Builders of battery carts, feeders and small handling machines need a brushless DC servo motor with built-in position feedback that runs directly from a 24 V supply. It replaces worn or undersized drives on machines already drilled for the standard 80 mm servo face. It starts, stops and reverses all day and may run at rated load without pause, in workshop air with dust and splashes. Once the machine is closed, the motor's rear is out of reach, and the machine's wiring ends some way ahead of the mounting face.

This is a middle-priced product. Cost matters, but a motor that fails in the field costs the buyer more than it saves. We make components on our own lines. We have press, machining, winding, moulding and finishing shops, and regular suppliers of castings, forgings, sections, sintered parts, electronics, cable and standard parts.

| Need | Target or limit |
|---|---|
| Yearly volume | 10,000 |
| Supply, from an outside drive | 24 V DC, 24.5 A rated, 74 A for seconds |
| Continuous output | 500 W: 1.6 N m at 3,000 rpm |
| Peak torque; top speed | 4.8 N m for seconds; 3,600 rpm at light load |
| Shaft load | 390 N radial, 22.5 mm ahead of the mounting face; 150 N axial |
| Feedback | At least 8,000 counts a turn, and commutation signals; 5 V differential |
| Mounting face | 80 mm square; pilot 70 h7, 3 mm high; four M6 cap screws on a 90 mm circle, entered from the motor's side |
| Shaft end | 19 h6, standing out 35 mm; keyway 6 N9, 25 mm long, open at the tip; M6 thread in the end |
| Length behind the mounting face | 180 mm at most |
| Rigid parts above the shaft axis, at the wiring | 60 mm at most |
| Wiring outside the motor, toward the shaft | At least 300 mm |
| Mass | 3.5 kg at most |
| Environment | IP54, air up to 40 °C |

The designer's answer:

Stations are in millimetres behind the mounting face.

**What the shaft load and the 24 V supply demand**

1. **Bearing loads.** The shaft is 19 mm, so the front bearing takes the next standard bore, 20 mm: a 6204 centred at 11.5. A 6202 is centred at 110. With 390 N acting 34 mm ahead of the front bearing, that bearing carries 390 × 132.5 / 98.5 = 525 N and the rear one 135 N. The shaft bends with 390 × 34 = 13.3 N m, about 17 MPa on 20 mm. Four times that, for the sharp grooves beside the bearing, is still only about 70 MPa, against roughly 250 MPa for C45 in reversed bending. The standard shaft end sets the diameter; strength does not.

2. **Ten poles inside twelve wound teeth.** A distributed winding is the alternative. A coil spanning one 36° pole at 27 mm radius needs 17 mm of end turn, even without its rise, and crosses its neighbours. A coil round one tooth needs a 12 mm arc in its first layer and crosses none. That saves copper and end height, and a needle can wind it in place. The rotor is 38.4 mm across its banding in a 39.4 mm bore, leaving 0.5 mm of running gap. Over 55 mm of iron, 1.6 N m is a shear of 1.6 / (2π × 0.0192² × 0.055) = 12.6 kPa, modest for a closed motor.

3. **Eight turns a coil.** Each phase has two parallel branches of two coils, so 16 turns in series. I take a gap field of 1.0 T amplitude, still to be tested. Peak line voltage at 3,000 rpm is √3 × 2 × 16 × 1.0 × 0.055 × 0.0197 × 314 × 0.93 = 17.5 V, and 21.0 V at 3,600 rpm. Rated torque then takes about 23 A rms a phase. Nine turns would give 23.7 V at top speed, which leaves almost nothing for the winding's own drop. Seven would need 27 A.

**A frame only 5 mm wider than its stator**

4. **An extruded tube between two die-cast shields.** The stator seat is 75 mm in an 80 mm frame, so the wall is 2.5 mm at the flats. A cast barrel drawn from one end would need draft outside: 1° over 82.5 mm takes 1.4 mm off that wall at its thin end. An extrusion has no draft. Its hollow corners let the M6 mounting screws in from behind, with about 0.3 mm beside their heads.

5. **Aluminium throughout the frame.** The housing and shields come to roughly 0.6 kg. Iron would add about 1 kg and break the mass limit.

6. **Shrink fit plus bond.** The stator is 75.1 mm in a 75 mm bore. Aluminium outgrows steel as the motor warms, so retaining compound backs the fit. Spigots with 0.04 mm of diametral play centre both shields in the bore that holds the stator.

**Holding the shaft and the magnets**

7. **The front bearing is fixed and the rear one slides.** Fixing the rear would let heat growth along the shaft move the coupling. Shoulders and two circlips hold the 6204 both ways. A wave spring pushes the 6202 forward with about 90 N.

8. **Rotor.** Twenty NdFeB arcs, 3 mm thick, are glued on a 32 mm laminated core and banded with 0.2 mm of glass tape. At 3,600 rpm a magnet pulls with 0.0058 × 377² × 0.0175 = 14 N, which is small for glue and band. Aluminium plates, 0.2 mm proud of the band at each end, guard it during assembly and can be drilled for balance. A tab in every sheet keys the core to the C45 shaft.

**Feedback and wiring that can only leave forward**

9. **A bought 35 mm hollow-shaft optical encoder.** Its 2,500 lines give 10,000 counts, with commutation tracks for ten poles. A magnetic sensor would be shorter, but its magnet and board must stay aligned across the rear bearing's play. This encoder has its own bearings and follows the shaft on a spring plate.

10. **Fixed leads, with no sockets on the body.** The harness joint is 300 mm away, so a socket would add a second joint where nobody can reach it. Two low die-cast blocks turn the leads forward. Each grommet is moulded onto its sheath and trapped in its block, where it seals and takes pull. The power lead has four 12 AWG cores and a 75 A plug; the feedback lead has seven pairs.

11. **Sealing.** A lip seal runs on the shaft and O-rings sit on three spigots. The power block straddles the joint between housing and rear shield, so its gasket is a closed pad.

**Making 10,000 a year**

- Shields, cover and blocks: die-cast A380, with draft. Fits are turned afterwards and seats milled; the blocks need no machining.
- Housing: extruded 6063-T6, sawn. Stator seat and spigot seats are bored in one chucking.
- Stator and rotor sheets: stamped and locked into packs in their dies.
- Insulators: moulded PA6-GF30. Liners: die-cut PET film. Gaskets: moulded NBR.
- Shaft: turned, milled, hardened under the seal lip (not called up in the model yet), ground on its fits.
- Connection ring: an FR4 board joining 24 coil ends, in place of hand-made splices.
- Bought: bearings, seals, circlips, spring, magnets, encoder, plugs and screws.

**Assembly and service**

1. Insulate and wind the stator, solder on the connection ring, varnish, and drop it into the housing at 180 °C.
2. Build, band and balance the rotor, then press on its rear bearing.
3. Fit the front bearing and its circlip in the front shield, then the rotor, shaft circlip and seal.
4. Hold the shaft between centres and slide the housed stator over it, because the magnets pull hard sideways. The 35 mm rear bearing passes through the 38 mm connection ring.
5. Solder the phase cores with the rear shield 35 mm off. They fold round its bearing boss as it closes.
6. Fit the encoder and set its zero with two phases energised. Plug it in, then fit cover and blocks.

Three screws free the cover for encoder service. Replacing the power lead means unsoldering it.

**Check against the brief**

| Target | Verdict |
|---|---|
| 10,000 a year | Dies and moulds suit it; not costed |
| 24 V, 24.5 A, 500 W | To be tested; needs 500 / (24 × 24.5) = 85% efficiency |
| 1.6 N m at 3,000 rpm | To be tested; about 23 A a phase |
| 4.8 N m peak | To be tested; about 70 A rms a phase, before saturation |
| Starts, stops and reverses all day | To be tested; the cycle's rms torque must stay within 1.6 N m |
| 3,600 rpm | To be tested; a field 14% stronger would use up the 24 V |
| 390 N, 150 N | Met for metal fatigue; front bearing life about 28,000 h, from (12,800 / 750)³ million turns at 3,000 rpm, where 750 N is the equivalent of 525 N radial with 240 N axial. Grease life in a hot case may be shorter, and must be worked out before release |
| 8,000 counts | Met: 10,000, with U, V, W commutation signals, all 5 V RS-422 |
| Mounting face and shaft end | Face met: 80 mm square, pilot 70 h7 by 3 mm, four 6.6 mm holes on 90 mm. Shaft end open: it stands out 35 mm, but the 19 h6 diameter runs for only 29 mm, up to a hub stop. The buyer must say whether existing hubs allow that; if not, step and seal must move back |
| 180 mm length | Met: 162 mm, over the rear cable block, before it moves back |
| 60 mm height | Met: 53.2 mm |
| 300 mm of wiring | Met: about 340 and 420 mm |
| 3.5 kg | About 3.0 kg estimated; to be weighed |
| IP54 | To be tested |
| 40 °C air | To be tested; case estimated at 96 °C, encoder limit 115 °C. NBR commonly stands only 100 °C, and a seal's lip runs hotter than the case, so the shaft seal must change to FKM |

To be put right; the model still lacks all of these changes:

- The case is too hot to touch at rated load. Before release, the rating plate must carry the hot-surface sign, and the mounting instructions must have the machine's own panels keep hands off the motor, in air no warmer than 40 °C.
- The feedback lead must climb over the power block, starting in a 9.5 mm gap, and bends tighter than the 22 mm radius, four times its thickness, that a screened lead commonly needs even when laid fixed, as this one must be. Before release, the cover and its cable block must reach further back, for which 18 mm of length are free.
- The shaft seal must change from NBR to FKM, and the shaft's hardening under the seal lip must be called up.

Weak spots I accept:

- The mounting screws have no room for plain washers.
- Rearward thrust above the spring's 90 N can take up the circlips' play, nominally 0.1 mm each.

design.py (build123d, millimetres) builds the pieces and their assembly, and ends with product, the parts list, where each made piece names the folder of its shop programs. Its other words: bodies: what moves as one, the first standing still; joins: how the copies of a body hold; joints: a tree, each at 0 in the pose drawn; flexible: thin and springy; cables: drawn only; order: each copy with the way it comes from, and how far; show: about six seconds of the product at work; stands: false if it is held, hung or bolted down; mounted: what a wall, door or bench holds; in_place: wound, tied or threaded where it sits; carries: the load of its use; yearly: how many are made in a year; spec: the ratings, loads, sizes and flows of such a product; drives: what moves each axis; tolerances: datums, sizes and fits that matter, by piece. Part 1 of 2:

FILE: design.py
"""Round pieces are built with Z along the shaft, pointing to the rear, and Y up.
Stations (names that end in _AT) are measured from the flange face."""

from math import atan2, ceil, cos, degrees, radians, sin, tan

from build123d import *


VOLTS, WATTS, RATED_AMPS, RATED_TORQUE, RATED_RPM = 24, 500, 24.5, 1.6, 3000
PEAK_TORQUE, TOP_RPM = 3 * RATED_TORQUE, 3600
RADIAL_LOAD, AXIAL_LOAD = 390, 150

# ---- Frame
FRAME = 80
HALF = FRAME / 2
FRONT_L, HOUSING_L, REAR_L, COVER_L = 19.5, 82.5, 19, 40
REAR_AT = FRONT_L + HOUSING_L
COVER_AT = REAR_AT + REAR_L
SIDE_W, SIDE_R, CORNER_FLAT = 53, 4.5, 3  # flat sides of the shields, and the hollow corners between them, which clear M6 cap screws
TIE_ASIDE, TIE_OUT, TIE_HOLE = 22, 35.5, 4.5
DRAFT, CORE_DRAFT, STOCK = 1, 2, 0.5  # die castings: outside, on cores, and on faces that are machined
LEAD, ROOT_R, BLEND_R = 0.5, 0.6, 0.5  # lead-in chamfers, fillets at the roots of ribs and bosses, and blends on cast edges
CORE_D = 4.5  # pockets that lighten the corner bosses
PLAY = 0.04  # on the diameter of each spigot, the middle of f6
CORD, GLAND_W, GLAND_DEPTH, SPIGOT_L = 1.5, 2, 1.15, 5  # O-rings and their spigots
SPIGOT_BORE = 69

# ---- Mounting face of the 80 mm servo frame: pilot 70 h7, four holes for M6 on a 90 circle
FLANGE_T, FLANGE_R, EDGE_R = 8, 6, 0.8
FRONT_PARTING = FLANGE_T - 1
PILOT_D, PILOT_H = 70, 3
MOUNT_PCD, MOUNT_HOLE = 90, 6.6
FRONT_NOTCH_W, FRONT_NOTCH_DEPTH = 8, 4.5

# ---- Bearings and shaft seal (bore, outside, width)
FRONT_BEARING, REAR_BEARING, SEAL = (20, 47, 14), (15, 35, 11), (20, 32, 5)
FRONT_BEARING_AT, REAR_BEARING_AT = 4.5, 104.5
FRONT_BEARING_END = FRONT_BEARING_AT + FRONT_BEARING[2]
REAR_BEARING_END = REAR_BEARING_AT + REAR_BEARING[2]
SEAL_END = SEAL[2] - PILOT_H
SEAL_LAND_D, RELIEF_D, RELIEF_DEPTH = 29.5, 41, 0.7
BORE_CLIP_D, BORE_CLIP_T, SHAFT_CLIP_D, SHAFT_CLIP_T, CLIP_PLAY = 49.5, 1.75, 19, 1.2, 0.1  # DIN 472 and DIN 471
FRONT_BOSS_D, FRONT_BOSS_END, FRONT_FLOOR = 54, 23, 4
REAR_BOSS_D, REAR_BOSS_START, REAR_WALL = 41, 2.5, 3
REAR_SEAT_D, TAIL_HOLE = 35.02, 12  # the outer ring slides
# The wave spring preloads the bearings: 48 N/mm, 90 N and 930 MPa as fitted. Four lengths of +-0.05, the bearings' widths and heat
# keep its room between 2.3 and 3.1, which is 100 to 60 N. The front bearing and its circlips take the axial load.
WAVE_OD, WAVE_ID, WAVE_T, WAVE_TURNS, WAVE_ROOM = 34.5, 28, 0.35, 2, 2.5
RIB_T, REAR_RIB_H = 3, 3.5

# ---- Housing
HOUSING_W, HOUSING_R, HOUSING_HOLLOW_R = 52, 2.5, 7
GROOVE_W, GROOVE_DEPTH, GROOVES_ASIDE = 3.1, 2, (-16.4, 16.4, 21.7)
FLUTE_W, FLUTE_DEPTH, FLUTES_OUT = 1.6, 1, (32.6, 35.2)
BORE_D, LAND_D, LAND_START = 75, 73.6, 5.5  # the stator stops on the land
EXTRUDED_BORE, M4_DRILL, TIE_THREAD_L, TIE_DRILLED = 72.6, 3.3, 12, 14.5

# ---- Rear shield and encoder cover
REAR_NOTCH_DEPTH, SEAT_W = 4.5, 34  # the tie screws' heads stay 0.5 under the cover
SPOT_D, SPOT_DEPTH = 8, 0.3  # spot faces under those heads
REGISTER_D, REGISTER_BORE = 67, 60
COVER_D, COVER_WALL, COVER_FLANGE_T = 71.5, 2.5, 4
COVER_SIDE_W, COVER_TOP_W, COVER_HOLLOW_R, COVER_R = 50.5, 47.5, 9, 1.5
PAD_W, PAD_OUT, PAD_R = 36, 37, 2
M3_HOLE, M3_GRIP, M3_THREAD_L, M3_DRILLED = 3.4, 6, 6, 8
EARTH_OUT, EARTH_SEAT, EARTH_THREAD_L, EARTH_DRILLED = 27.5, 8, 6, 8

# ---- Cable blocks, built with X along the motor and Z up
BLOCK_L, BLOCK_W, BLOCK_BASE, BLOCK_H = 30, 32, 7, 13.2
POWER_BLOCK_AT, FEEDBACK_BLOCK_AT = 90.5, 132
BLOCK_SCREW_X, BLOCK_SCREW_Y, BLOCK_POCKET_D, BLOCK_FOOT = 17.5, 11.5, 6.8, 4
BLOCK_THREAD_L, BLOCK_DRILLED = 4.8, 5.6  # blind, so that no water passes
OUTLET_Z, OUTLET_R, BLOCK_FRONT_WALL = 6.25, 5.55, 2.2  # an arch, open below, that is set over the grommet
POCKET_L, POCKET_W, POCKET_R = 4, 16, 4  # traps the grommet's flange
ROOM_START, ROOM_L, ROOM_W, ROOM_H, ROOM_R = 4.2, 21.8, 12, 11.6, 1
WIRE_HOLE_X, WIRE_HOLE_D = 20, 10.5
NOZZLE_BORE, NOZZLE_D, NOZZLE_L = 9, 10.8, 6.5  # the gasket's nozzle plugs and lines the wire hole
GASKET_W, GASKET_T, GASKET_R, GASKET_RECESS, GASKET_PLAY = 2.6, 2, 3.5, 1.6, 0.6  # squeezed by a fifth
GASKET_TONGUE = 1  # its thickness under the grommet
LABEL_L, LABEL_W, LABEL_T, LABEL_R, LABEL_AT = 30, 25, 0.1, 1.5, 46
POWER_D, FEEDBACK_D = 9.5, 5.5  # over the leads' sheaths
CORE_WIRE_D, PAIR_D = 3, 1.6
NOSE_D, POWER_NOSE_L, FEEDBACK_NOSE_L = 12, 5, 2  # the grommets, outside the blocks
SQUEEZE = 0.2  # of each face of a grommet
POCKET_END = BLOCK_FRONT_WALL + POCKET_L
SHEATH_END = POCKET_END + 2.5  # each lead keeps its sheath right through its grommet

# ---- Shaft: 19 h6 with a keyway for a 6 x 6 key to DIN 6885
SHAFT_D, SHAFT_OUT = 19, 35
SHAFT_STEP, STEP_H, SEAL_LEAD = -6, 0.3, 1  # a hub stops on this 45 degree step, clear of pilot and seal
KEY_W, KEY_L, KEY_DEPTH = 6, 25, 3.5
KEY_ANGLE = 215
END_THREAD, END_THREAD_L, END_DRILLED = 6, 20, 23
END_CENTRE, TAIL_CENTRE = 3.6, 1.5  # radii of the 60 degree centres
COLLAR_D, SEAT_D, NECK_D, TAIL_D, STUB_D = 26, 22.03, 20, 10, 7.99  # seat and stub (8 g6) are ground with the journals
CORE_KEY_W, CORE_KEY_FLOOR, CORE_KEY_PLAY, TAB_R = 4, 10.1, 0.1, 0.25  # a keyway for the tabs of the rotor's sheets
STUB_AT, SHAFT_END, STUB_FLAT, FLAT_L = 122, 139, 0.5, 6
UNDERCUT_W, UNDERCUT_DEPTH = 2, 0.25

# ---- Stator: 12 slots
SLOTS, CORE_AT = 12, 35
STATOR_SHEETS, STATOR_T = 157, 0.35
STACK = STATOR_SHEETS * STATOR_T
STATOR_D, STATOR_BORE = 75.1, 39.4  # shrunk into the housing at 180 C, with 0.14 of play or more
TOOTH_W, TOOTH_START, TIP_H, SLOT_MOUTH, SLOT_FLOOR, SLOT_R = 5.4, 21.3, 1, 3.2, 32.4, 1.25
NOTCH_W, NOTCH_DEPTH, NOTCH_R = 3, 1, 0.3  # on top: the keys of the winder and of the shrinking fixture clock the core by it
# The dies lock each core into a pack: half-sheared pegs are pressed into the pits of the next sheet, and a pierced sheet ends the pack
LOCK_D, LOCK_RISE, LOCK_GRIP, LOCK_OUT = 1.6, 0.55, 0.02, 31.5  # the rise is a share of the sheet's thickness
PEG_OUT, PEG_HOLE, PEG_D, PEG_L, PEG_ANGLES = 34.8, 2.5, 2.25, 3, (0, 150, 210)
LINER_START, LINER_T, LINER_PROUD, LINER_PLAY = 21.8, 0.25, 0.5, 0.05
INSULATOR_T, INSULATOR_D, INSULATOR_H, RIM_BORE, RIM_D = 1.5, 72.8, 11, 65.2, 68
POST_W, POST_H, POST_PLAY, POST_ANGLES = 4, 4.5, 0.15, (15, 135, 225)  # on the rim: they guide, centre and clock the connection ring
SADDLE_RISE, CHEEK_START, CHEEK_T, CHEEK_W, CHEEK_H = 0.85, 20.2, 1.5, 7.4, 7
# One enamelled wire, laid by a needle 2.5 across. Mouth and cheeks leave it 3.2, and finished coils 2.9 at the least, down to the slot's floor
WIRE_D, WIRE_PITCH, FIRST_ROW, LAYERS = 1.5, 1.6, 22.8, (6, 2)  # 8 turns
FIRST_LAYER = TOOTH_W / 2 + LINER_PLAY + LINER_T + WIRE_PITCH / 2
TURN_START, CROSSOVER_LIFT, COIL_TAIL = 0.55, 1, 13.6
BOARD_T, RING_D, RING_BORE = 1.6, 67.6, 38
RING_AT = CORE_AT + STACK + INSULATOR_H
COIL_HOLE, PHASE_HOLE, PHASE_OUT = 1.9, 2.6, 27.5
PHASE_ANGLES = (300, 270, 240)  # opposite the wire hole, which gives the cores their service loop

# ---- Rotor: 10 poles
POLES, ROTOR_SHEETS, ROTOR_T = 10, 110, 0.5
ROTOR_L = ROTOR_SHEETS * ROTOR_T
ROTOR_D, ROTOR_BORE, PIP_W, PIP_H, PIP_R, LIGHT_D, LIGHT_OUT = 32, 22, 1.2, 0.6, 0.3, 2.5, 13.5
MAGNET_T, MAGNET_L, MAGNET_ARC, BAND_T = 3, 27.3, 31, 0.2  # magnetised north and south in turn, once they are banded
MAGNET_ROWS = (0, ROTOR_L - MAGNET_L)  # each row lies against its plate, and the gap between them takes up the stack's scatter
# The plates stand 0.2 proud of the banding, and guard it on its way into the stator. They are drilled where a rotor needs it for balance
PLATE_D, PLATE_BORE, PLATE_T = 38.8, 21.95, 2

# ---- Encoder: a 35 mm hollow-shaft unit with bearings of its own, on the standard 46 bolt circle
HUB_AT, HUB_D, HUB_BORE, HUB_COLLAR, SLEEVE_D, HUB_L = 123, 15, 8, 7.5, 12, 22
SET_SCREW_Z, SET_SCREW_L, SET_SCREW_ANGLES = 4.5, 4, (0, 90)
ENCODER_D, ENCODER_RISE, ENCODER_L = 35, 10.5, 15
ENCODER_SCREW_OUT, ENCODER_SCREW_ANGLE, BOSS_D, BOSS_START = 23, 150, 7, 9.5
LEAF_T, LEAF_W, LEG_OUT, FOOT_W, FOOT_OUT, FOOT_SWING = 0.5, 8, 19, 14, 27, 7  # its spring plate, with slots to set the zero
SOCKET_W, SOCKET_H, SOCKET_OUT, SOCKET_Z = 18, 6, 19, 20.5
PLUG_W, PLUG_H, PLUG_L, PLUG_START, PLUG_GRIP, PLUG_PITCH = 16, 3.8, 7, 14.5, 0.06, 2  # the plug holds by friction

ON_BASE = (Align.CENTER, Align.CENTER, Align.MIN)
FROM_TOP = (Align.CENTER, Align.CENTER, Align.MAX)


def polar(radius, angle):
    return radius * cos(radians(angle)), radius * sin(radians(angle))


def turned(point, angle):
    (x, y), c, s = point, cos(radians(angle)), sin(radians(angle))
    return x * c - y * s, x * s + y * c


def lean(depth, angle=CORE_DRAFT):
    return depth * tan(radians(angle))


TIE_SCREWS = [turned((-TIE_ASIDE, TIE_OUT), a) for a in (0, 90, 180, 270)]
FREE_BOSSES = [turned((TIE_ASIDE, TIE_OUT), a) for a in (0, 90, 180, 270)]
COVER_SCREWS = FREE_BOSSES[1:]  # the top of the cover's flange is flush with its pad, and has none
MOUNT_HOLES = [polar(MOUNT_PCD / 2, a) for a in (45, 135, 225, 315)]
ENCODER_SCREWS = [polar(ENCODER_SCREW_OUT, ENCODER_SCREW_ANGLE + a) for a in (0, 180)]
TOOTH_ANGLES = [k * 360 / SLOTS for k in range(SLOTS)]
HALF_SLOT = 180 / SLOTS
PEGS = [polar(PEG_OUT, a) for a in PEG_ANGLES]
STATOR_LOCKS = [polar(LOCK_OUT, a) for a in TOOTH_ANGLES[1::2]]


def shape(points, plane=Plane.XY):
    """A face through points; a third number rounds that corner."""
    with BuildSketch(plane) as s:
        Polygon(*[p[:2] for p in points], align=None)
        for p in points:
            if len(p) > 2:
                fillet(s.vertices().sort_by_distance(p[:2])[0], p[2])
    face = s.sketch.face()
    return face if face.normal_at().dot(plane.z_dir) > 0 else -face


def section(points):
    """A half section through (radius, z) points, to be revolved about Z."""
    return shape(points, Plane.XZ)


def ring(inner, outer, z0, z1):
    return section([(inner, z0), (outer, z0), (outer, z1), (inner, z1)])


def at_z(z):
    return Plane.XY.offset(z)


def quarters(points):
    return [(*turned(p[:2], a), *p[2:]) for a in (0, 90, 180, 270) for p in points]


def spigot(diameter, z, way):
    """Outline of a spigot with its O-ring groove, from its root at z to its tip."""
    r, root = (diameter - PLAY) / 2, diameter / 2 - GLAND_DEPTH
    a, b = (SPIGOT_L - GLAND_W) / 2, (SPIGOT_L + GLAND_W) / 2
    steps = [(r, 0), (r, a), (root, a), (root, b), (r, b), (r, SPIGOT_L - LEAD), (r - LEAD, SPIGOT_L)]
    return [(x, z + way * h) for x, h in steps]


# ---------------------------------------------------------------- frame


def shield_outline(z):
    w = SIDE_W / 2
    return shape(quarters([(HALF, -w, SIDE_R), (HALF, w, SIDE_R), (w + CORNER_FLAT, w), (w, w + CORNER_FLAT)]), at_z(z))


def front_body():
    """The shield behind its flange, with a fillet at its root in the hollow corners."""
    with BuildPart() as p:
        with BuildSketch(at_z(FRONT_PARTING)):
            Circle(FRAME)
        extrude(amount=FLANGE_T - FRONT_PARTING)
        body = extrude(shield_outline(FRONT_PARTING), amount=FRONT_L + STOCK - FRONT_PARTING, taper=DRAFT)
        fillet(p.edges(Select.NEW), BLEND_R)
        with BuildSketch(at_z(FRONT_PARTING)):
            RectangleRounded(FRAME - 2.5 * EDGE_R, FRAME - 2.5 * EDGE_R, FLANGE_R)
        extrude(amount=FLANGE_T, taper=DRAFT, mode=Mode.INTERSECT)
        add(body)
    return p.part


def front_casting():
    """The front shield as it leaves the die."""
    nose, tip, seat = -PILOT_H - STOCK, FRONT_L + SPIGOT_L + STOCK, FRONT_BEARING[1] / 2 - 0.3
    pilot, outer, seal, land = PILOT_D / 2 + STOCK, BORE_D / 2 + STOCK, SEAL[1] / 2 - STOCK, SEAL_LAND_D / 2
    wall, boss, floor, relief = SPIGOT_BORE / 2, FRONT_BOSS_D / 2, FRONT_BEARING_AT + STOCK, FRONT_BEARING_AT - RELIEF_DEPTH
    with BuildPart() as p:
        with BuildSketch(at_z(FRONT_PARTING)) as flange:
            RectangleRounded(FRAME, FRAME, FLANGE_R)
        extrude(amount=FLANGE_T - FRONT_PARTING, taper=DRAFT)
        fillet(p.edges().group_by(Axis.Z)[-1], EDGE_R)
        extrude(flange.sketch, amount=-FRONT_PARTING - STOCK, taper=DRAFT)
        add(front_body())
        revolve(section([
            (0, nose), (pilot, nose), (pilot + 0.15, -STOCK, ROOT_R), (outer + 1, -STOCK),
            (outer + 1, FRONT_L + STOCK), (outer + 0.2, FRONT_L + STOCK, ROOT_R), (outer, tip), (0, tip),
        ]))
        # Seal seat, bearing seat and the pocket round the bearing boss
        revolve(section([
            (0, nose), (seal, nose), (seal - 0.3, SEAL_END - STOCK, 0.3), (land - 0.1, SEAL_END - STOCK),
            (land, relief), (RELIEF_D / 2, relief), (RELIEF_D / 2 + 0.1, floor), (seat - lean(FRONT_BOSS_END - floor), floor, 0.6), (seat, FRONT_BOSS_END), (boss, FRONT_BOSS_END),
            (boss + lean(FRONT_BOSS_END - FRONT_FLOOR), FRONT_FLOOR, 1.5), (wall - lean(tip - FRONT_FLOOR), FRONT_FLOOR, 1.5), (wall, tip), (0, tip),
        ]), mode=Mode.SUBTRACT)
        revolve(section([(19, nose), (32, nose), (31, -1, 1), (20, -1, 1)]), mode=Mode.SUBTRACT)  # relief in the pilot's face
        with BuildSketch(at_z(FRONT_FLOOR - 1)):  # ribs
            with PolarLocations((boss + wall) / 2, 8):
                Rectangle(wall - boss + 2, RIB_T)
        extrude(amount=13, taper=CORE_DRAFT)
        fillet(p.edges(Select.NEW), ROOT_R)
        for a in (0, 90, 180, 270):  # notches for the tie screws' heads
            with BuildSketch(at_z(-STOCK).rotated((0, 0, a))):
                with Locations((-TIE_ASIDE, TIE_OUT + 4)):
                    SlotCenterToCenter(8, FRONT_NOTCH_W + 0.3, rotation=90)
            extrude(amount=FRONT_NOTCH_DEPTH + STOCK, taper=CORE_DRAFT, mode=Mode.SUBTRACT)
        for spots, d, depth in ((FREE_BOSSES, CORE_D, 14), (TIE_SCREWS, TIE_HOLE - STOCK, 12)):
            with Locations(*[(x, y, FRONT_L + STOCK) for x, y in spots]):
                Cone(d / 2 - lean(depth), d / 2, depth, align=FROM_TOP, mode=Mode.SUBTRACT)
    return p.part


FRONT_NOSE = [(PILOT_D / 2 - LEAD, -PILOT_H), (PILOT_D / 2, LEAD - PILOT_H), (PILOT_D / 2, 0)]
FRONT_SEAL_SEAT = [(SEAL[1] / 2 + LEAD, -PILOT_H), (SEAL[1] / 2, LEAD - PILOT_H), (SEAL[1] / 2, SEAL_END), (SEAL_LAND_D / 2 - 1, SEAL_END)]
FRONT_SEAT = [
    (FRONT_BEARING[1] / 2 + LEAD, FRONT_BOSS_END), (FRONT_BEARING[1] / 2, FRONT_BOSS_END - LEAD), (FRONT_BEARING[1] / 2, FRONT_BEARING_AT),
    (RELIEF_D / 2 - 1, FRONT_BEARING_AT),
]


def make_front_shield():
    tip = FRONT_L + SPIGOT_L
    with BuildPart() as p:
        add(front_casting())
        revolve(section([(0, -PILOT_H), *FRONT_NOSE, (FRAME, 0), (FRAME, -10), (0, -10)]), mode=Mode.SUBTRACT)
        revolve(section([(FRAME, FRONT_L), *spigot(BORE_D, FRONT_L, 1), (0, tip), (0, tip + 5), (FRAME, tip + 5)]), mode=Mode.SUBTRACT)
        revolve(section([(0, -PILOT_H), *FRONT_SEAL_SEAT, (FRONT_SEAL_SEAT[-1][0], FRONT_BEARING_AT), *FRONT_SEAT[::-1], (0, FRONT_BOSS_END)]), mode=Mode.SUBTRACT)
        revolve(ring(0, BORE_CLIP_D / 2, FRONT_BEARING_END, FRONT_BEARING_END + BORE_CLIP_T + CLIP_PLAY), mode=Mode.SUBTRACT)
        with Locations(*MOUNT_HOLES):
            Hole(MOUNT_HOLE / 2)
        with Locations(*TIE_SCREWS):
            Hole(TIE_HOLE / 2)
    return p.part


def housing_profile():
    """The extruded section; its corners are solid."""
    w = HOUSING_W / 2
    with BuildSketch() as s:
        add(shape(quarters([(HALF, -w, HOUSING_R), (HALF, w, HOUSING_R), (w, w, HOUSING_HOLLOW_R)])))
        with PolarLocations(0, 4):
            with Locations(*[(aside, HALF) for aside in GROOVES_ASIDE]):
                RectangleRounded(GROOVE_W, 2 * GROOVE_DEPTH, 0.8, mode=Mode.SUBTRACT)
            with Locations(*[(w, out) for out in FLUTES_OUT]):
                RectangleRounded(2 * FLUTE_DEPTH, FLUTE_W, 0.5, mode=Mode.SUBTRACT)
        Circle(EXTRUDED_BORE / 2, mode=Mode.SUBTRACT)
    return s.sketch


LAND_END = CORE_AT - FRONT_L


def make_housing():
    r, land = BORE_D / 2, LAND_D / 2
    with BuildPart() as p:
        extrude(housing_profile(), amount=HOUSING_L)
        revolve(section([
            (0, 0), (r + LEAD, 0), (r, LEAD), (r, LAND_START), (land, LAND_START), (land, LAND_END),
            (r + UNDERCUT_DEPTH, LAND_END), (r + UNDERCUT_DEPTH, LAND_END + UNDERCUT_W), (r, LAND_END + UNDERCUT_W),
            (r, HOUSING_L - LEAD), (r + LEAD, HOUSING_L), (0, HOUSING_L),
        ]), mode=Mode.SUBTRACT)
        with Locations(*[(x, y, z) for x, y in TIE_SCREWS for z in (0, HOUSING_L)]):
            Hole(2, TIE_THREAD_L)
            Hole(M4_DRILL / 2, TIE_DRILLED)
    return p.part


REAR_FLOOR = REAR_L - REAR_WALL
EARTH = (-EARTH_OUT, 0)


def block_holes(block_x, top):
    """Drills the wire hole and the two M3 holes for a cable block, down from its seat."""
    with BuildPart() as p:
        with Locations(Plane((0, top, block_x), x_dir=(0, 0, 1), z_dir=(0, 1, 0))):
            with Locations((WIRE_HOLE_X, 0)):
                Cylinder(WIRE_HOLE_D / 2, 8, align=FROM_TOP)
                Cone(WIRE_HOLE_D / 2, WIRE_HOLE_D / 2 + 0.3, 0.3, align=FROM_TOP)
            with Locations((BLOCK_SCREW_X, BLOCK_SCREW_Y), (BLOCK_SCREW_X, -BLOCK_SCREW_Y)):
                Cylinder(1.5, BLOCK_THREAD_L, align=FROM_TOP)
                Cylinder(1.25, BLOCK_DRILLED, align=FROM_TOP)
    return p.part


def rear_casting():
    """The rear shield as it leaves the die."""
    nose, back, tip = -SPIGOT_L - STOCK, REAR_L + STOCK, REAR_L + SPIGOT_L + STOCK
    outer, wall, boss, seat = BORE_D / 2 + STOCK, SPIGOT_BORE / 2, REAR_BOSS_D / 2, REAR_SEAT_D / 2 - 0.3
    register, inside, hole = REGISTER_D / 2 + STOCK, REGISTER_BORE / 2 - STOCK, TAIL_HOLE / 2
    with BuildPart() as p:
        extrude(shield_outline(-STOCK), amount=back + STOCK, taper=DRAFT)
        fillet(p.edges().group_by(Axis.Z)[-1], EDGE_R + STOCK)
        with BuildSketch(at_z(-STOCK)):  # seat of the power block
            with Locations((0, HALF - 2 + STOCK + lean(back, DRAFT))):
                Rectangle(SEAT_W, 4)
        extrude(amount=back + STOCK, taper=DRAFT)
        revolve(section([
            (0, nose), (outer, nose), (outer + 0.2, -STOCK, ROOT_R), (outer + 1, -STOCK), (outer - 1, back),
            (register + 0.2, back, ROOT_R), (register, tip), (inside, tip), (inside - 0.2, back, ROOT_R), (0, back),
        ]))
        # Bearing pocket and the room for the power cores
        revolve(section([
            (0, nose), (wall, nose), (wall - lean(REAR_FLOOR - nose, 1.5), REAR_FLOOR, 1.5), (boss + lean(REAR_FLOOR - REAR_BOSS_START), REAR_FLOOR, 1.5),
            (boss, REAR_BOSS_START), (seat, REAR_BOSS_START), (seat - lean(REAR_FLOOR - REAR_BOSS_START), REAR_FLOOR - STOCK, 0.6), (hole + lean(REAR_WALL + 2 * STOCK), REAR_FLOOR - STOCK), (hole, back), (0, back),
        ]), mode=Mode.SUBTRACT)
        with BuildSketch(at_z(REAR_FLOOR + 1)):  # ribs
            with PolarLocations((boss + wall) / 2, 5, start_angle=ENCODER_SCREW_ANGLE, angular_range=240, endpoint=True):
                Rectangle(wall - boss + 2, RIB_T)
        extrude(amount=-REAR_RIB_H - 1, taper=CORE_DRAFT)
        fillet(p.edges(Select.NEW), ROOT_R)
        with Locations((*EARTH, EARTH_SEAT - STOCK)):  # earth boss
            Cone(4, 4.3, REAR_FLOOR + 1 - EARTH_SEAT, align=ON_BASE)
        fillet(p.edges(Select.NEW), ROOT_R)
        with Locations(*[(x, y, BOSS_START) for x, y in ENCODER_SCREWS]):  # bosses for the encoder's screws
            Cone(BOSS_D / 2 - 0.3, BOSS_D / 2, REAR_FLOOR + STOCK - BOSS_START, align=ON_BASE)
        fillet(p.edges(Select.NEW), ROOT_R)
        for a in (0, 90, 180, 270):  # notches for the tie screws' heads
            with BuildSketch(at_z(back).rotated((0, 0, a))):
                with Locations((-TIE_ASIDE - 5.4, TIE_OUT + 5.4)):
                    RectangleRounded(20, 20, SIDE_R)
            extrude(amount=SPOT_DEPTH - REAR_NOTCH_DEPTH - STOCK, taper=CORE_DRAFT, mode=Mode.SUBTRACT)
            fillet(p.edges(Select.NEW).group_by(Axis.Z)[0], BLEND_R)
        for spots, d, depth in ((FREE_BOSSES, CORE_D, REAR_L - M3_GRIP + 2 * STOCK), (TIE_SCREWS, TIE_HOLE - STOCK, 12)):
            with Locations(*[(x, y, -STOCK) for x, y in spots]):
                Cone(d / 2, d / 2 - lean(depth), depth, align=ON_BASE, mode=Mode.SUBTRACT)
    return p.part


REAR_SEAT = [(REAR_SEAT_D / 2 + LEAD, REAR_BOSS_START), (REAR_SEAT_D / 2, REAR_BOSS_START + LEAD), (REAR_SEAT_D / 2, REAR_FLOOR), (TAIL_HOLE / 2 - 1, REAR_FLOOR)]
ENCODER_SEAT = [(REGISTER_BORE / 2 + LEAD, REAR_L + SPIGOT_L), (REGISTER_BORE / 2, REAR_L + SPIGOT_L - LEAD), (REGISTER_BORE / 2, REAR_L), (TAIL_HOLE / 2 - 1, REAR_L)]


def make_rear_shield():
    with BuildPart() as p:
        add(rear_casting())
        revolve(section([(FRAME, 0), *spigot(BORE_D, 0, -1), (0, -SPIGOT_L), (0, -10), (FRAME, -10)]), mode=Mode.SUBTRACT)
        revolve(section([
            (0, REAR_BOSS_START), *REAR_SEAT, *ENCODER_SEAT[::-1], *spigot(REGISTER_D, REAR_L, 1)[::-1],
            (FRAME, REAR_L), (FRAME, REAR_L + 10), (0, REAR_L + 10),
        ]), mode=Mode.SUBTRACT)
        with Locations((0, HALF + 5, 0)):
            Box(FRAME, 10, FRAME, mode=Mode.SUBTRACT)
        add(block_holes(POWER_BLOCK_AT - REAR_AT, HALF), mode=Mode.SUBTRACT)
        with Locations(*[(x, y, REAR_L - REAR_NOTCH_DEPTH) for x, y in TIE_SCREWS]):
            Cylinder(SPOT_D / 2, 2 * SPOT_DEPTH, align=ON_BASE, mode=Mode.SUBTRACT)
            Hole(TIE_HOLE / 2)
        with Locations(*[(x, y, REAR_L) for x, y in COVER_SCREWS + ENCODER_SCREWS]):
            Cylinder(1.5, M3_THREAD_L, align=FROM_TOP, mode=Mode.SUBTRACT)
            Cylinder(1.25, M3_DRILLED, align=FROM_TOP, mode=Mode.SUBTRACT)
        with Locations((*EARTH, EARTH_SEAT)):
            Cylinder(5, 2 * STOCK, align=FROM_TOP, mode=Mode.SUBTRACT)
            Cylinder(2, EARTH_THREAD_L, align=ON_BASE, mode=Mode.SUBTRACT)
            Cylinder(M4_DRILL / 2, EARTH_DRILLED, align=ON_BASE, mode=Mode.SUBTRACT)
    return p.part


PAD_TOP = PAD_OUT + STOCK + lean(COVER_L, DRAFT)  # as cast, at the flange


def cover_cup():
    """The cover's cup, solid, with the pad for the feedback block."""
    r = COVER_D / 2
    with BuildPart() as p:
        revolve(section([(0, 0), (r, 0), (r - lean(COVER_L, DRAFT), COVER_L), (0, COVER_L)]))
        with BuildSketch(at_z(-STOCK)):
            with Locations((0, PAD_TOP)):
                RectangleRounded(PAD_W + 2 * lean(COVER_L / 2, DRAFT), 12, PAD_R, align=(Align.CENTER, Align.MAX))
        extrude(amount=COVER_L + STOCK, taper=DRAFT)
        fillet(p.edges(Select.NEW).sort_by(SortBy.LENGTH).filter_by_position(Axis.Z, 1, COVER_L - 1)[-2:], 2 * BLEND_R)
        fillet(p.edges().group_by(Axis.Z)[-1], EDGE_R)
    return p.part


def cover_casting():
    """The encoder cover as it leaves the die."""
    a, w, t = HALF - lean(REAR_L, DRAFT), COVER_SIDE_W / 2, COVER_TOP_W / 2
    right = [(w, -a, COVER_R), (w, -w, COVER_HOLLOW_R), (a, -w, COVER_R), (a, w, COVER_R), (t, w, COVER_HOLLOW_R), (t, PAD_TOP, COVER_R)]
    r, mouth, roof = COVER_D / 2, REGISTER_D / 2 - STOCK, COVER_L - COVER_WALL
    with BuildPart() as p:
        extrude(shape(right + [(-x, y, c) for x, y, c in right[::-1]], at_z(-STOCK)), amount=COVER_FLANGE_T + STOCK, taper=DRAFT)
        fillet(p.edges().group_by(Axis.Z)[-1], BLEND_R)
        revolve(section([(0, 0), (r, 0), (r - lean(2 * COVER_FLANGE_T, DRAFT), 2 * COVER_FLANGE_T), (0, 2 * COVER_FLANGE_T)]))
        fillet(p.edges(Select.NEW), ROOT_R)
        add(cover_cup())
        revolve(section([(0, -STOCK), (mouth, -STOCK), (mouth - lean(roof), roof, 1), (0, roof)]), mode=Mode.SUBTRACT)
    return p.part


COVER_SEAT = [(REGISTER_D / 2 + LEAD, 0), (REGISTER_D / 2, LEAD), (REGISTER_D / 2, SPIGOT_L + 1), (REGISTER_D / 2 - 1, SPIGOT_L + 2)]


def make_encoder_cover():
    with BuildPart() as p:
        add(cover_casting())
        revolve(section([(FRAME, 0), *COVER_SEAT, (0, COVER_SEAT[-1][1]), (0, -5), (FRAME, -5)]), mode=Mode.SUBTRACT)
        with Locations((0, PAD_OUT + 5, 0)):
            Box(FRAME, 10, 3 * COVER_L, mode=Mode.SUBTRACT)
        add(block_holes(FEEDBACK_BLOCK_AT - COVER_AT, PAD_OUT), mode=Mode.SUBTRACT)
        with Locations(*COVER_SCREWS):
            Hole(M3_HOLE / 2)
    return p.part


# ---------------------------------------------------------------- cable outlets

ROOM_X, POCKET_X = ROOM_START + ROOM_L / 2, BLOCK_FRONT_WALL + POCKET_L / 2


def both_sides(points, z):
    return shape([(x, -y) for x, y in points] + points[::-1], at_z(z))


def block_room():
    """The hollow under a cable block, in which the cores turn down"""
    end = ROOM_START + ROOM_L
    with BuildPart() as p:
        with BuildSketch():
            with Locations((ROOM_X, 0)):
                Rectangle(ROOM_L, ROOM_W)
        extrude(amount=ROOM_H, taper=CORE_DRAFT)
        extrude(shape([(end, ROOM_H - 3.4), (end, ROOM_H), (end - 2.8, ROOM_H)], Plane.XZ), amount=ROOM_W, both=True, mode=Mode.SUBTRACT)
        fillet(p.edges() - p.edges().group_by(Axis.Z)[0], ROOM_R)
    return p.part


def flange_room(grow, z):
    """The drafted pocket for a grommet's flange from the level z up, or with grow the flange itself"""
    with BuildPart() as p:
        with BuildSketch(at_z(z)):
            with Locations((POCKET_X, 0)):
                Rectangle(POCKET_L + 2 * (grow + lean(OUTLET_Z - z)), POCKET_W + 2 * (grow + lean(OUTLET_Z - z)))
        extrude(amount=OUTLET_Z + OUTLET_R + grow - z, taper=CORE_DRAFT)
        fillet(p.edges().group_by(Axis.Z)[-1].filter_by(Axis.X), POCKET_R + grow)
    return p.part


def arch(radius, foot, splay):
    """The outline of an outlet: round above the lead's axis, and splayed out down to the level foot."""
    with BuildSketch(Plane.YZ) as s:
        with BuildLine():
            ThreePointArc((radius, OUTLET_Z), (0, OUTLET_Z + radius), (-radius, OUTLET_Z))
            Polyline((-radius, OUTLET_Z), (-radius - splay, foot), (radius + splay, foot), (radius, OUTLET_Z))
        make_face()
    return s.sketch


def block_hollow():
    """Gasket's recess, room, pocket and outlet, which all open downward"""
    with BuildPart() as p:
        with BuildSketch():
            with Locations((ROOM_X, 0)):
                RectangleRounded(ROOM_L + 2 * GASKET_W + GASKET_PLAY, ROOM_W + 2 * GASKET_W + GASKET_PLAY, GASKET_R)
        extrude(amount=GASKET_RECESS)
        add(block_room())
        add(flange_room(0, 0))
        extrude(arch(OUTLET_R, 0, lean(OUTLET_Z)), amount=POCKET_X, dir=(1, 0, 0))
    return p.part


def make_cable_block():
    w, front = BLOCK_W / 2, lean(BLOCK_BASE, 1.5)
    with BuildPart() as p:
        extrude(both_sides([(0, w - 2), (2, w), (BLOCK_L - 5, w), (BLOCK_L, 9.2)], 0), amount=BLOCK_BASE, taper=1.5)
        loft([
            both_sides([(front, 12), (BLOCK_L - front - 4, 12), (BLOCK_L - front, 8)], BLOCK_BASE),
            both_sides([(lean(BLOCK_H, 1.5), 8.8), (20.8, 8.8), (24.4, 5.2)], BLOCK_H),
        ], ruled=True)
        extrude(shape([(19.5, BLOCK_H), (BLOCK_L, BLOCK_H - 1.4), (BLOCK_L, BLOCK_H + 1), (19.5, BLOCK_H + 1)], Plane.XZ), amount=w, both=True, mode=Mode.SUBTRACT)
        fillet(p.edges() - p.edges().group_by(Axis.Z)[0], BLEND_R)
        with BuildSketch(at_z(BLOCK_H)):  # sunk panel
            with Locations((12.5, 0)):
                Rectangle(17.5, 6)
        extrude(amount=-0.3, mode=Mode.SUBTRACT)
        with Locations(*[(BLOCK_SCREW_X, y, BLOCK_FOOT) for y in (BLOCK_SCREW_Y, -BLOCK_SCREW_Y)]):
            Cone(BLOCK_POCKET_D / 2 - 0.2, BLOCK_POCKET_D / 2 + 0.2, BLOCK_H - BLOCK_FOOT + 1, align=ON_BASE, mode=Mode.SUBTRACT)
            Cone(M3_HOLE / 2, M3_HOLE / 2 + lean(BLOCK_FOOT), BLOCK_FOOT, align=FROM_TOP, mode=Mode.SUBTRACT)
        with BuildSketch():  # pockets that even the walls
            with Locations((7.5, 12.4), (7.5, -12.4)):
                RectangleRounded(8, 3.6, 1.2)
        extrude(amount=5, taper=3, mode=Mode.SUBTRACT)
        fillet(p.edges(Select.LAST).group_by(Axis.Z)[-1], ROOT_R)
        add(block_hollow(), mode=Mode.SUBTRACT)
    return p.part


def make_block_gasket():
    """A closed pad, since the joint of housing and rear shield runs under the power block. Its origin is on the wire hole"""
    bore, r = NOZZLE_BORE / 2, NOZZLE_D / 2
    with BuildPart() as p:
        with BuildSketch():
            with Locations((ROOM_X - WIRE_HOLE_X, 0)):
                RectangleRounded(ROOM_L + 2 * GASKET_W, ROOM_W + 2 * GASKET_W, GASKET_R)
        extrude(amount=GASKET_T)
        revolve(section([(0, -NOZZLE_L), (r - 0.4, -NOZZLE_L), (r, 1 - NOZZLE_L), (r, 0), (0, 0)]))
        Hole(bore)
        fillet(p.edges().group_by(Axis.Z)[-1].sort_by(SortBy.LENGTH)[-1], 1.4)
        with Locations((POCKET_END - WIRE_HOLE_X, 0, GASKET_TONGUE)):  # the grommet stands on this tongue, and against its step
            Box(POCKET_END, BLOCK_W, GASKET_T, align=(Align.MAX, Align.CENTER, Align.MIN), mode=Mode.SUBTRACT)
    return p.part


def grommet(sheath, nose):
    """A strain relief that is moulded onto the lead's sheath and fuses with it. The block squeezes its flange on all sides, which seals
    the entry and takes pull, push and twist. It is built where it lies in the block; nose: its outline outside, as (x, radius)."""
    r, slim = OUTLET_R + SQUEEZE, lean(OUTLET_R, 0.5)
    with BuildPart() as p:
        add(flange_room(SQUEEZE, OUTLET_Z))
        extrude(p.faces().sort_by(Axis.Z)[0], amount=r, taper=0.5)
        extrude(arch(r, OUTLET_Z - r, -slim), amount=POCKET_X, dir=(1, 0, 0))
        axis = Axis((0, 0, OUTLET_Z), (1, 0, 0))
        revolve(shape([(nose[0][0], 0), *nose, (0, NOSE_D / 2), (0, 0)], at_z(OUTLET_Z)), axis)
        with Locations(Plane(axis.position, z_dir=axis.direction)):
            Hole(sheath / 2)
    return p.part


def make_power_grommet():
    return grommet(POWER_D, [(-POWER_NOSE_L, POWER_D / 2 + 0.6), (-2.5, POWER_D / 2 + 0.7, 3), (-1, NOSE_D / 2, 1)])


def make_feedback_grommet():
    return grommet(FEEDBACK_D, [(-FEEDBACK_NOSE_L, NOSE_D / 2, 1.8)])


def make_rating_plate():
    with BuildPart() as p:
        with BuildSketch():
            RectangleRounded(LABEL_L, LABEL_W, LABEL_R)
        extrude(amount=LABEL_T)
    return p.part


# ---------------------------------------------------------------- stator


def slot_side(along, off=0.0):
    """A point on a tooth's flank, seen from the slot whose middle is the X axis."""
    return turned((along, -TOOTH_W / 2 - off), HALF_SLOT)


def slot_corner(off=0.0):
    along = (SLOT_FLOOR - off - (TOOTH_W / 2 + off) * sin(radians(HALF_SLOT))) / cos(radians(HALF_SLOT))
    return slot_side(along, off)


def slot_points():
    """One slot, open into the bore."""
    bore = STATOR_BORE / 2
    half = [(bore - 1.5, SLOT_MOUTH / 2), (bore + TIP_H, SLOT_MOUTH / 2), slot_side(TOOTH_START), (*slot_corner(), SLOT_R)]
    return [(p[0], -p[1], *p[2:]) for p in half] + half[::-1]


def lamination(outline, thickness, locks, last):
    """A sheet of a pack, with a peg above and a pit below at each lock; the last sheet has holes there."""
    rise = LOCK_RISE * thickness
    with BuildPart() as p:
        extrude(outline, amount=thickness)
        with Locations(*locks):
            if last:
                Hole(LOCK_D / 2)
            else:
                with Locations((0, 0, thickness)):
                    Cylinder((LOCK_D + LOCK_GRIP) / 2, rise, align=ON_BASE)
                Cylinder(LOCK_D / 2, rise, align=ON_BASE, mode=Mode.SUBTRACT)
    return p.part


def stator_outline():
    with BuildSketch() as s:
        Circle(STATOR_D / 2)
        Circle(STATOR_BORE / 2, mode=Mode.SUBTRACT)
        with PolarLocations(0, SLOTS, start_angle=HALF_SLOT):
            add(shape(slot_points()), mode=Mode.SUBTRACT)
        with Locations(*PEGS):
            Circle(PEG_HOLE / 2, mode=Mode.SUBTRACT)
        with Locations((0, STATOR_D / 2)):
            RectangleRounded(NOTCH_W, 2 * NOTCH_DEPTH, NOTCH_R, mode=Mode.SUBTRACT)
    return s.sketch


def make_stator_lamination():
    return lamination(stator_outline(), STATOR_T, STATOR_LOCKS, last=False)


def make_stator_end_lamination():
    return lamination(stator_outline(), STATOR_T, STATOR_LOCKS, last=True)


def make_slot_liner():
    outer, inner = ([slot_side(LINER_START, off), (*slot_corner(off), SLOT_R - off)] for off in (LINER_PLAY, LINER_PLAY + LINER_T))
    half = inner[::-1] + outer
    with BuildPart() as p:
        extrude(shape([(q[0], -q[1], *q[2:]) for q in half] + half[::-1]), amount=STACK + 2 * LINER_PROUD)
    return p.part


def make_end_insulator():
    slim, w = lean(INSULATOR_H, 0.75), TOOTH_W / 2 - 0.02
    saddle = [(-w, 0), (w, 0), (w, SADDLE_RISE + w, w - 0.1), (-w, SADDLE_RISE + w, w - 0.1)]
    with BuildPart() as p:
        with BuildSketch():
            Circle(INSULATOR_D / 2)
            Circle(CHEEK_START, mode=Mode.SUBTRACT)
            with PolarLocations(0, SLOTS, start_angle=HALF_SLOT):
                add(shape(slot_points()), mode=Mode.SUBTRACT)
        extrude(amount=INSULATOR_T)
        revolve(section([(RIM_BORE / 2, INSULATOR_T), (RIM_D / 2, INSULATOR_T), (RIM_D / 2 - slim, INSULATOR_H), (RIM_BORE / 2 + slim, INSULATOR_H)]))
        for a in POST_ANGLES:
            with BuildSketch(at_z(INSULATOR_H).rotated((0, 0, a))):
                Circle(RIM_D / 2 - slim)
                Circle(RIM_BORE / 2 + slim, mode=Mode.SUBTRACT)
                Rectangle(RIM_D, POST_W, align=(Align.MIN, Align.CENTER), mode=Mode.INTERSECT)
            extrude(amount=POST_H, taper=0.75)
        for a in TOOTH_ANGLES:  # a round saddle for the end turns, and a cheek that keeps them out of the bore
            extrude(shape(saddle, Plane.YZ.rotated((0, 0, a)).offset(CHEEK_START + 1)), amount=RIM_BORE / 2 - CHEEK_START - 0.5)
        with BuildSketch():
            with PolarLocations(CHEEK_START + CHEEK_T / 2, SLOTS):
                Rectangle(CHEEK_T, CHEEK_W)
        extrude(amount=CHEEK_H, taper=1)
        with BuildSketch():  # the saddles are hollow
            with PolarLocations((CHEEK_START + RIM_BORE / 2) / 2 + 0.5, SLOTS):
                RectangleRounded(9, 2.6, 0.8)
        extrude(amount=2, taper=5, mode=Mode.SUBTRACT)
        with Locations(*PEGS):
            Cone(PEG_D / 2 - 0.1, PEG_D / 2, PEG_L, align=FROM_TOP)
    return p.part


def coil_legs():
    """Where each straight run of wire lies beside a tooth on the X axis: out along the first layer, back along the second."""
    rows = [FIRST_ROW + k * WIRE_PITCH for k in range(LAYERS[0])]
    first = [(x, side * FIRST_LAYER) for x in rows for side in (-1, 1)]
    return first + [(x, side * (FIRST_LAYER + WIRE_PITCH)) for x in rows[::-1][:LAYERS[1]] for side in (-1, 1)]


def coil_levels():
    """Where each straight run begins and ends along Z. At the rear the second layer steps over the first."""
    step = 2 * LAYERS[0] - 1
    lifts = [CROSSOVER_LIFT * ((k >= step) + (k > step)) for k in range(2 * sum(LAYERS) - 1)]
    return [STACK + COIL_TAIL, *[STACK + TURN_START + lift if k % 2 else -TURN_START for k, lift in enumerate(lifts)], STACK + COIL_TAIL]


def make_coil():
    legs, levels = coil_legs(), coil_levels()
    with BuildPart() as p:
        with BuildLine() as path:
            for k, leg in enumerate(legs):
                Line((*leg, levels[k]), (*leg, levels[k + 1]))
                if k + 1 < len(legs):
                    TangentArc((*leg, levels[k + 1]), (*legs[k + 1], levels[k + 1]), tangent=(0, 0, 1 if k % 2 else -1))
        with BuildSketch(at_z(levels[0])):
            with Locations(legs[0]):
                Circle(WIRE_D / 2)
        sweep(path=path.wire())
    return p.part


COIL_STARTS = [turned(coil_legs()[0], a) for a in TOOTH_ANGLES]
COIL_ENDS = [turned(coil_legs()[-1], a) for a in TOOTH_ANGLES]
PHASE_PADS = [polar(PHASE_OUT, a) for a in PHASE_ANGLES]


def make_connection_ring():
    with BuildPart() as p:
        with BuildSketch():
            Circle(RING_D / 2)
            Circle(RING_BORE / 2, mode=Mode.SUBTRACT)
            with Locations(*[Rot(0, 0, a) * Pos(RING_D / 2, 0) for a in POST_ANGLES]):
                RectangleRounded(RING_D - RIM_BORE + 2 * POST_PLAY, POST_W + 2 * POST_PLAY, 0.5, mode=Mode.SUBTRACT)
            with Locations(*COIL_STARTS, *COIL_ENDS):
                Circle(COIL_HOLE / 2, mode=Mode.SUBTRACT)
            with Locations(*PHASE_PADS):
                Circle(PHASE_HOLE / 2, mode=Mode.SUBTRACT)
        extrude(amount=BOARD_T)
    return p.part


# ---------------------------------------------------------------- rotor

SEAT_START, SEAT_END = CORE_AT - PLATE_T, CORE_AT + ROTOR_L + PLATE_T + 1
SHAFT_CLIP_AT = FRONT_BEARING_AT - SHAFT_CLIP_T
# From the tip to the collar, and from the tail to the collar, without their grooves
SHAFT_FRONT = [
    (SHAFT_D / 2 - 0.7, -SHAFT_OUT), (SHAFT_D / 2, 0.7 - SHAFT_OUT), (SHAFT_D / 2, SHAFT_STEP), (SHAFT_D / 2 + STEP_H, SHAFT_STEP + STEP_H),
    (FRONT_BEARING[0] / 2, SHAFT_STEP + SEAL_LEAD), (FRONT_BEARING[0] / 2, FRONT_BEARING_END), (COLLAR_D / 2 - LEAD, FRONT_BEARING_END), (COLLAR_D / 2, FRONT_BEARING_END + LEAD),
]
SHAFT_REAR = [
    (STUB_D / 2 - LEAD, SHAFT_END), (STUB_D / 2, SHAFT_END - LEAD), (STUB_D / 2, STUB_AT), (TAIL_D / 2, STUB_AT), (TAIL_D / 2, REAR_BEARING_END),
    (REAR_BEARING[0] / 2 - LEAD, REAR_BEARING_END), (REAR_BEARING[0] / 2, REAR_BEARING_END - LEAD), (REAR_BEARING[0] / 2, REAR_BEARING_AT),
    (NECK_D / 2, REAR_BEARING_AT), (NECK_D / 2, SEAT_END + 3), (SEAT_D / 2, SEAT_END), (SEAT_D / 2, SEAT_START), (COLLAR_D / 2, SEAT_START),
]
SHAFT_GROOVES = [  # radius of the floor, from, to
    (SHAFT_CLIP_D / 2, SHAFT_CLIP_AT - CLIP_PLAY, FRONT_BEARING_AT),
    (FRONT_BEARING[0] / 2 - UNDERCUT_DEPTH, FRONT_BEARING_END - UNDERCUT_W, FRONT_BEARING_END),
    (SEAT_D / 2 - UNDERCUT_DEPTH, SEAT_START, SEAT_START + 1),
    (REAR_BEARING[0] / 2 - UNDERCUT_DEPTH, REAR_BEARING_AT, REAR_BEARING_AT + UNDERCUT_W),
    (STUB_D / 2 - UNDERCUT_DEPTH, STUB_AT, STUB_AT + 1),
]
FLAT_START = HUB_AT + SET_SCREW_Z - FLAT_L / 2
CORE_KEY_START = CORE_AT + 0.2  # the middle of the keyway's round end


def make_shaft():
    """Both keyways and the flat on its tail face +X."""
    with BuildPart() as p:
        revolve(section([(0, -SHAFT_OUT), *SHAFT_FRONT, *SHAFT_REAR[::-1], (0, SHAFT_END)]))
        for floor, start, end in SHAFT_GROOVES:
            revolve(ring(floor, COLLAR_D / 2, start, end), mode=Mode.SUBTRACT)
        with BuildSketch(Plane.YZ.offset(SHAFT_D / 2 - KEY_DEPTH)):
            with Locations((0, -SHAFT_OUT)):
                SlotOverall(2 * KEY_L, KEY_W, rotation=90)
        extrude(amount=KEY_W, mode=Mode.SUBTRACT)
        with BuildSketch(Plane.YZ.offset(CORE_KEY_FLOOR)):
            SlotCenterPoint((0, SEAT_END), (0, CORE_KEY_START), CORE_KEY_W)
        extrude(amount=CORE_KEY_W, mode=Mode.SUBTRACT)
        with Locations((STUB_D / 2 - STUB_FLAT, 0, FLAT_START)):
            Box(2, STUB_D, FLAT_L, align=(Align.MIN, Align.CENTER, Align.MIN), mode=Mode.SUBTRACT)
        with Locations((0, 0, -SHAFT_OUT)):  # end thread and both centres
            Cylinder(END_THREAD / 2, END_THREAD_L, align=ON_BASE, mode=Mode.SUBTRACT)
            Cylinder(2.5, END_DRILLED, align=ON_BASE, mode=Mode.SUBTRACT)
            Cone(END_CENTRE, 0, END_CENTRE / tan(radians(30)), align=ON_BASE, mode=Mode.SUBTRACT)
        with Locations((0, 0, SHAFT_END)):
            Cone(0, TAIL_CENTRE, TAIL_CENTRE / tan(radians(30)), align=FROM_TOP, mode=Mode.SUBTRACT)
    return p.part


PIP_ANGLES = [(k + 0.5) * 360 / POLES for k in range(POLES)]
LIGHT_HOLES = [polar(LIGHT_OUT, k * 720 / POLES) for k in range(POLES // 2)]
ROTOR_LOCKS = [turned(spot, 360 / POLES) for spot in LIGHT_HOLES]
TAB_W, TAB_TIP = CORE_KEY_W - CORE_KEY_PLAY, CORE_KEY_FLOOR + CORE_KEY_PLAY


def rotor_outline():
    """Pips on its rim set the magnets, and a tab in its bore keys it to the shaft"""
    with BuildSketch() as s:
        Circle(ROTOR_D / 2)
        with PolarLocations(ROTOR_D / 2, POLES, start_angle=PIP_ANGLES[0]):
            RectangleRounded(2 * PIP_H, PIP_W, PIP_R)
        Circle(ROTOR_BORE / 2, mode=Mode.SUBTRACT)
        with Locations((TAB_TIP, 0)):
            RectangleRounded(2, TAB_W, TAB_R, align=(Align.MIN, Align.CENTER))
        with Locations(*LIGHT_HOLES):
            Circle(LIGHT_D / 2, mode=Mode.SUBTRACT)
    return s.sketch


def make_rotor_lamination():
    return lamination(rotor_outline(), ROTOR_T, ROTOR_LOCKS, last=False)


def make_rotor_end_lamination():
    return lamination(rotor_outline(), ROTOR_T, ROTOR_LOCKS, last=True)


def make_balancing_plate():
    with BuildPart() as p:
        revolve(ring(PLATE_BORE / 2, PLATE_D / 2, 0, PLATE_T))
    return p.part


def make_rotor_magnet():
    with BuildPart() as p:
        revolve(ring(ROTOR_D / 2 + 0.02, ROTOR_D / 2 + MAGNET_T, 0, MAGNET_L).rotate(Axis.Z, -MAGNET_ARC / 2), revolution_arc=MAGNET_ARC)
    return p.part


def make_rotor_banding():
    with BuildPart() as p:
        revolve(ring(ROTOR_D / 2 + MAGNET_T + 0.01, ROTOR_D / 2 + MAGNET_T + BAND_T, 0, ROTOR_L))
    return p.part



def make_encoder_body():
    """The can with its socket, on a spring plate that holds it from turning and follows the shaft's end play. It stands on z = 0."""
    r, top = ENCODER_D / 2, ENCODER_RISE + ENCODER_L
    with BuildPart() as p:
        revolve(section([(0, ENCODER_RISE), (r, ENCODER_RISE), (r, top, 1), (0, top)]))
        for a in (ENCODER_SCREW_ANGLE, ENCODER_SCREW_ANGLE + 180):
            with Locations(Rot(0, 0, a) * Pos(LEG_OUT, 0, ENCODER_RISE)):
                Box(LEG_OUT, LEAF_W, LEAF_T, align=(Align.MAX, Align.CENTER, Align.MAX))
                Box(LEAF_T, LEAF_W, ENCODER_RISE, align=(Align.MAX, Align.CENTER, Align.MAX))
            with BuildSketch(Plane.XY.rotated((0, 0, a))):
                with Locations((FOOT_OUT, 0)):
                    RectangleRounded(FOOT_OUT - LEG_OUT + LEAF_T, FOOT_W, 1.5, align=(Align.MAX, Align.CENTER))
                SlotArc(Edge.make_circle(ENCODER_SCREW_OUT, start_angle=-FOOT_SWING, end_angle=FOOT_SWING), M3_HOLE, mode=Mode.SUBTRACT)
            extrude(amount=LEAF_T)
        with Locations((0, 0, SOCKET_Z)):
            Box(SOCKET_W, SOCKET_OUT, SOCKET_H, align=(Align.CENTER, Align.MAX, Align.CENTER))
        with Locations((0, -PLUG_START - PLUG_L / 2, SOCKET_Z)):
            Box(PLUG_W, PLUG_L, PLUG_H, mode=Mode.SUBTRACT)
            with Locations((0, 0, PLUG_H / 2)):
                Box(3, PLUG_L, 1.2, mode=Mode.SUBTRACT)
        Cylinder(SLEEVE_D / 2 + 0.2, top - 1, align=ON_BASE, mode=Mode.SUBTRACT)
    return p.part


def make_encoder_hub():
    r, bore, sleeve = HUB_D / 2, HUB_BORE / 2, SLEEVE_D / 2
    with BuildPart() as p:
        revolve(section([(bore + LEAD, 0), (r, 0), (r, HUB_COLLAR), (sleeve, HUB_COLLAR), (sleeve, HUB_L), (bore, HUB_L), (bore, LEAD)]))
        with Locations(*[Plane((0, 0, SET_SCREW_Z), z_dir=(*polar(1, a), 0)) for a in SET_SCREW_ANGLES]):
            Cylinder(1.5, HUB_D, align=ON_BASE, mode=Mode.SUBTRACT)
    return p.part


def make_encoder_plug():
    with BuildPart() as p:
        Box(PLUG_W + PLUG_GRIP, PLUG_L, PLUG_H)
        with Locations((0, 0, PLUG_H / 2)):
            Box(2.8, PLUG_L, 1)
    return p.part


def lead_plug(columns, rows, pitch, length):
    """A keyed crimp housing with a latch; it lies on z = 0, and its lead enters at y = 0."""
    w, h = columns * pitch + 1.5, rows * pitch + 1.5
    with BuildPart() as p:
        with BuildSketch(Plane.XZ):
            with Locations((0, h / 2)):
                RectangleRounded(w, h, 1)
        extrude(amount=-length / 2)
        with BuildSketch(Plane.XZ.offset(-length / 2)):
            with Locations((0, h / 2)):
                with GridLocations(pitch, pitch, columns, rows):
                    RectangleRounded(0.85 * pitch, 0.85 * pitch, 0.2 * pitch)
                    Circle(0.28 * pitch, mode=Mode.SUBTRACT)
        extrude(amount=-length / 2)
        with Locations((0, 0.4 * length, h)):
            Box(0.3 * w, 2.5, 2, align=ON_BASE)
        with Locations((0, 0.5 * length, h + 2)):
            Box(0.3 * w, 0.75 * length, 1.2, align=ON_BASE)
    return p.part


POWER_PLUG, FEEDBACK_PLUG = (2, 2, 16, 48), (5, 3, 4.2, 24)  # columns, rows, pitch, length


def make_power_plug():
    return lead_plug(*POWER_PLUG)


def make_feedback_plug():
    return lead_plug(*FEEDBACK_PLUG)


LUG_T, BARREL_D, BARREL_START, BARREL_END, EARTH_WASHER_T = 0.8, 4.4, 6, 12, 0.5


def make_earth_lug():
    with BuildPart() as p:
        with BuildSketch():
            Circle(4)
            Rectangle(3.6, BARREL_START + 1, align=(Align.CENTER, Align.MIN))
            Circle(2.15, mode=Mode.SUBTRACT)
        extrude(amount=-LUG_T)
        with BuildSketch(Plane.XZ.offset(-BARREL_START)):
            with Locations((0, 0.2 - BARREL_D / 2)):
                Circle(BARREL_D / 2)
                Circle(CORE_WIRE_D / 2, mode=Mode.SUBTRACT)
        extrude(amount=BARREL_START - BARREL_END)
    return p.part


def make_earth_washer():
    """A spring washer, pressed flat."""
    with BuildPart() as p:
        revolve(ring(2.15, 4.5, 0, EARTH_WASHER_T))
    return p.part


BALL = 0.27  # a ball's radius, as a share of the bearing's width


def inner_ring(bore, outside, width):
    a, b = bore / 2, (bore + 0.32 * (outside - bore)) / 2
    with BuildPart() as p:
        revolve(section([(a, 0, 0.6), (b, 0), (b, width), (a, width, 0.6)]))
        with Locations((0, 0, width / 2)):
            Torus(b + BALL * width - 0.8, BALL * width + 0.02, mode=Mode.SUBTRACT)
    return p.part


def outer_ring(bore, outside, width):
    """The outer ring of a greased bearing, with the balls and the two seals as one body"""
    a, b, c = (bore + 0.33 * (outside - bore)) / 2, (bore + 0.75 * (outside - bore)) / 2, outside / 2
    with BuildPart() as p:
        revolve(section([(a, 0.4), (b, 0.4), (b, 0), (c, 0, 0.6), (c, width, 0.6), (b, width), (b, width - 0.4), (a, width - 0.4)]))
        with Locations((0, 0, width / 2)):
            Torus((bore + 0.32 * (outside - bore)) / 2 + BALL * width - 0.8, BALL * width)
    return p.part


def circlip(groove, thickness, width, way):
    """As it sits in its groove; way is 1 on a shaft and -1 in a bore."""
    r = groove / 2
    with BuildPart() as p:
        with BuildSketch():
            if way > 0:
                with Locations((0, -0.25 * width)):
                    Circle(r + 0.75 * width)
                Circle(r, mode=Mode.SUBTRACT)
            else:
                Circle(r)
                with Locations((0, 0.25 * width)):
                    Circle(r - 0.75 * width, mode=Mode.SUBTRACT)
            eyes = [polar(r + way * 0.75 * width, 90 + a) for a in (-15, 15)]
            with Locations(*eyes):
                Circle(0.7 * width)
                Circle(0.33 * width, mode=Mode.SUBTRACT)
            with Locations((0, r)):
                Rectangle(0.42 * r - width / 2, r, mode=Mode.SUBTRACT)
        extrude(amount=thickness)
    return p.part


def make_wave_washer():
    """Three waves, as it is squeezed between bearing and shield."""
    thick = WAVE_TURNS * WAVE_T

    def edge(r, start):
        return Edge.make_spline([Vector(*polar(r, a), (WAVE_ROOM - thick) * (1 - cos(radians(3 * a))) / 2) for a in range(start, start + 181, 10)])

    with BuildPart() as p:
        for start in (0, 180):
            add(Solid.extrude(Face.make_surface_from_curves(edge(WAVE_ID / 2, start), edge(WAVE_OD / 2, start)), Vector(0, 0, thick)))
    return p.part


def make_shaft_seal():
    a, c, w = SEAL[0] / 2, SEAL[1] / 2, SEAL[2]
    with BuildPart() as p:
        revolve(section([
            (a + 0.8, 0), (c, 0), (c, w - LEAD), (c - LEAD, w), (c - 1.6, w), (c - 1.6, 1.5), (a + 2, 1.5),
            (a + 2, w - 0.6), (a + 0.6, w - 0.6), (a - 0.1, w - 1.5), (a + 0.8, 1.5),
        ]))
    return p.part


def o_ring(bore):
    with BuildPart() as p:
        Torus((bore + CORD) / 2, CORD / 2)
    return p.part
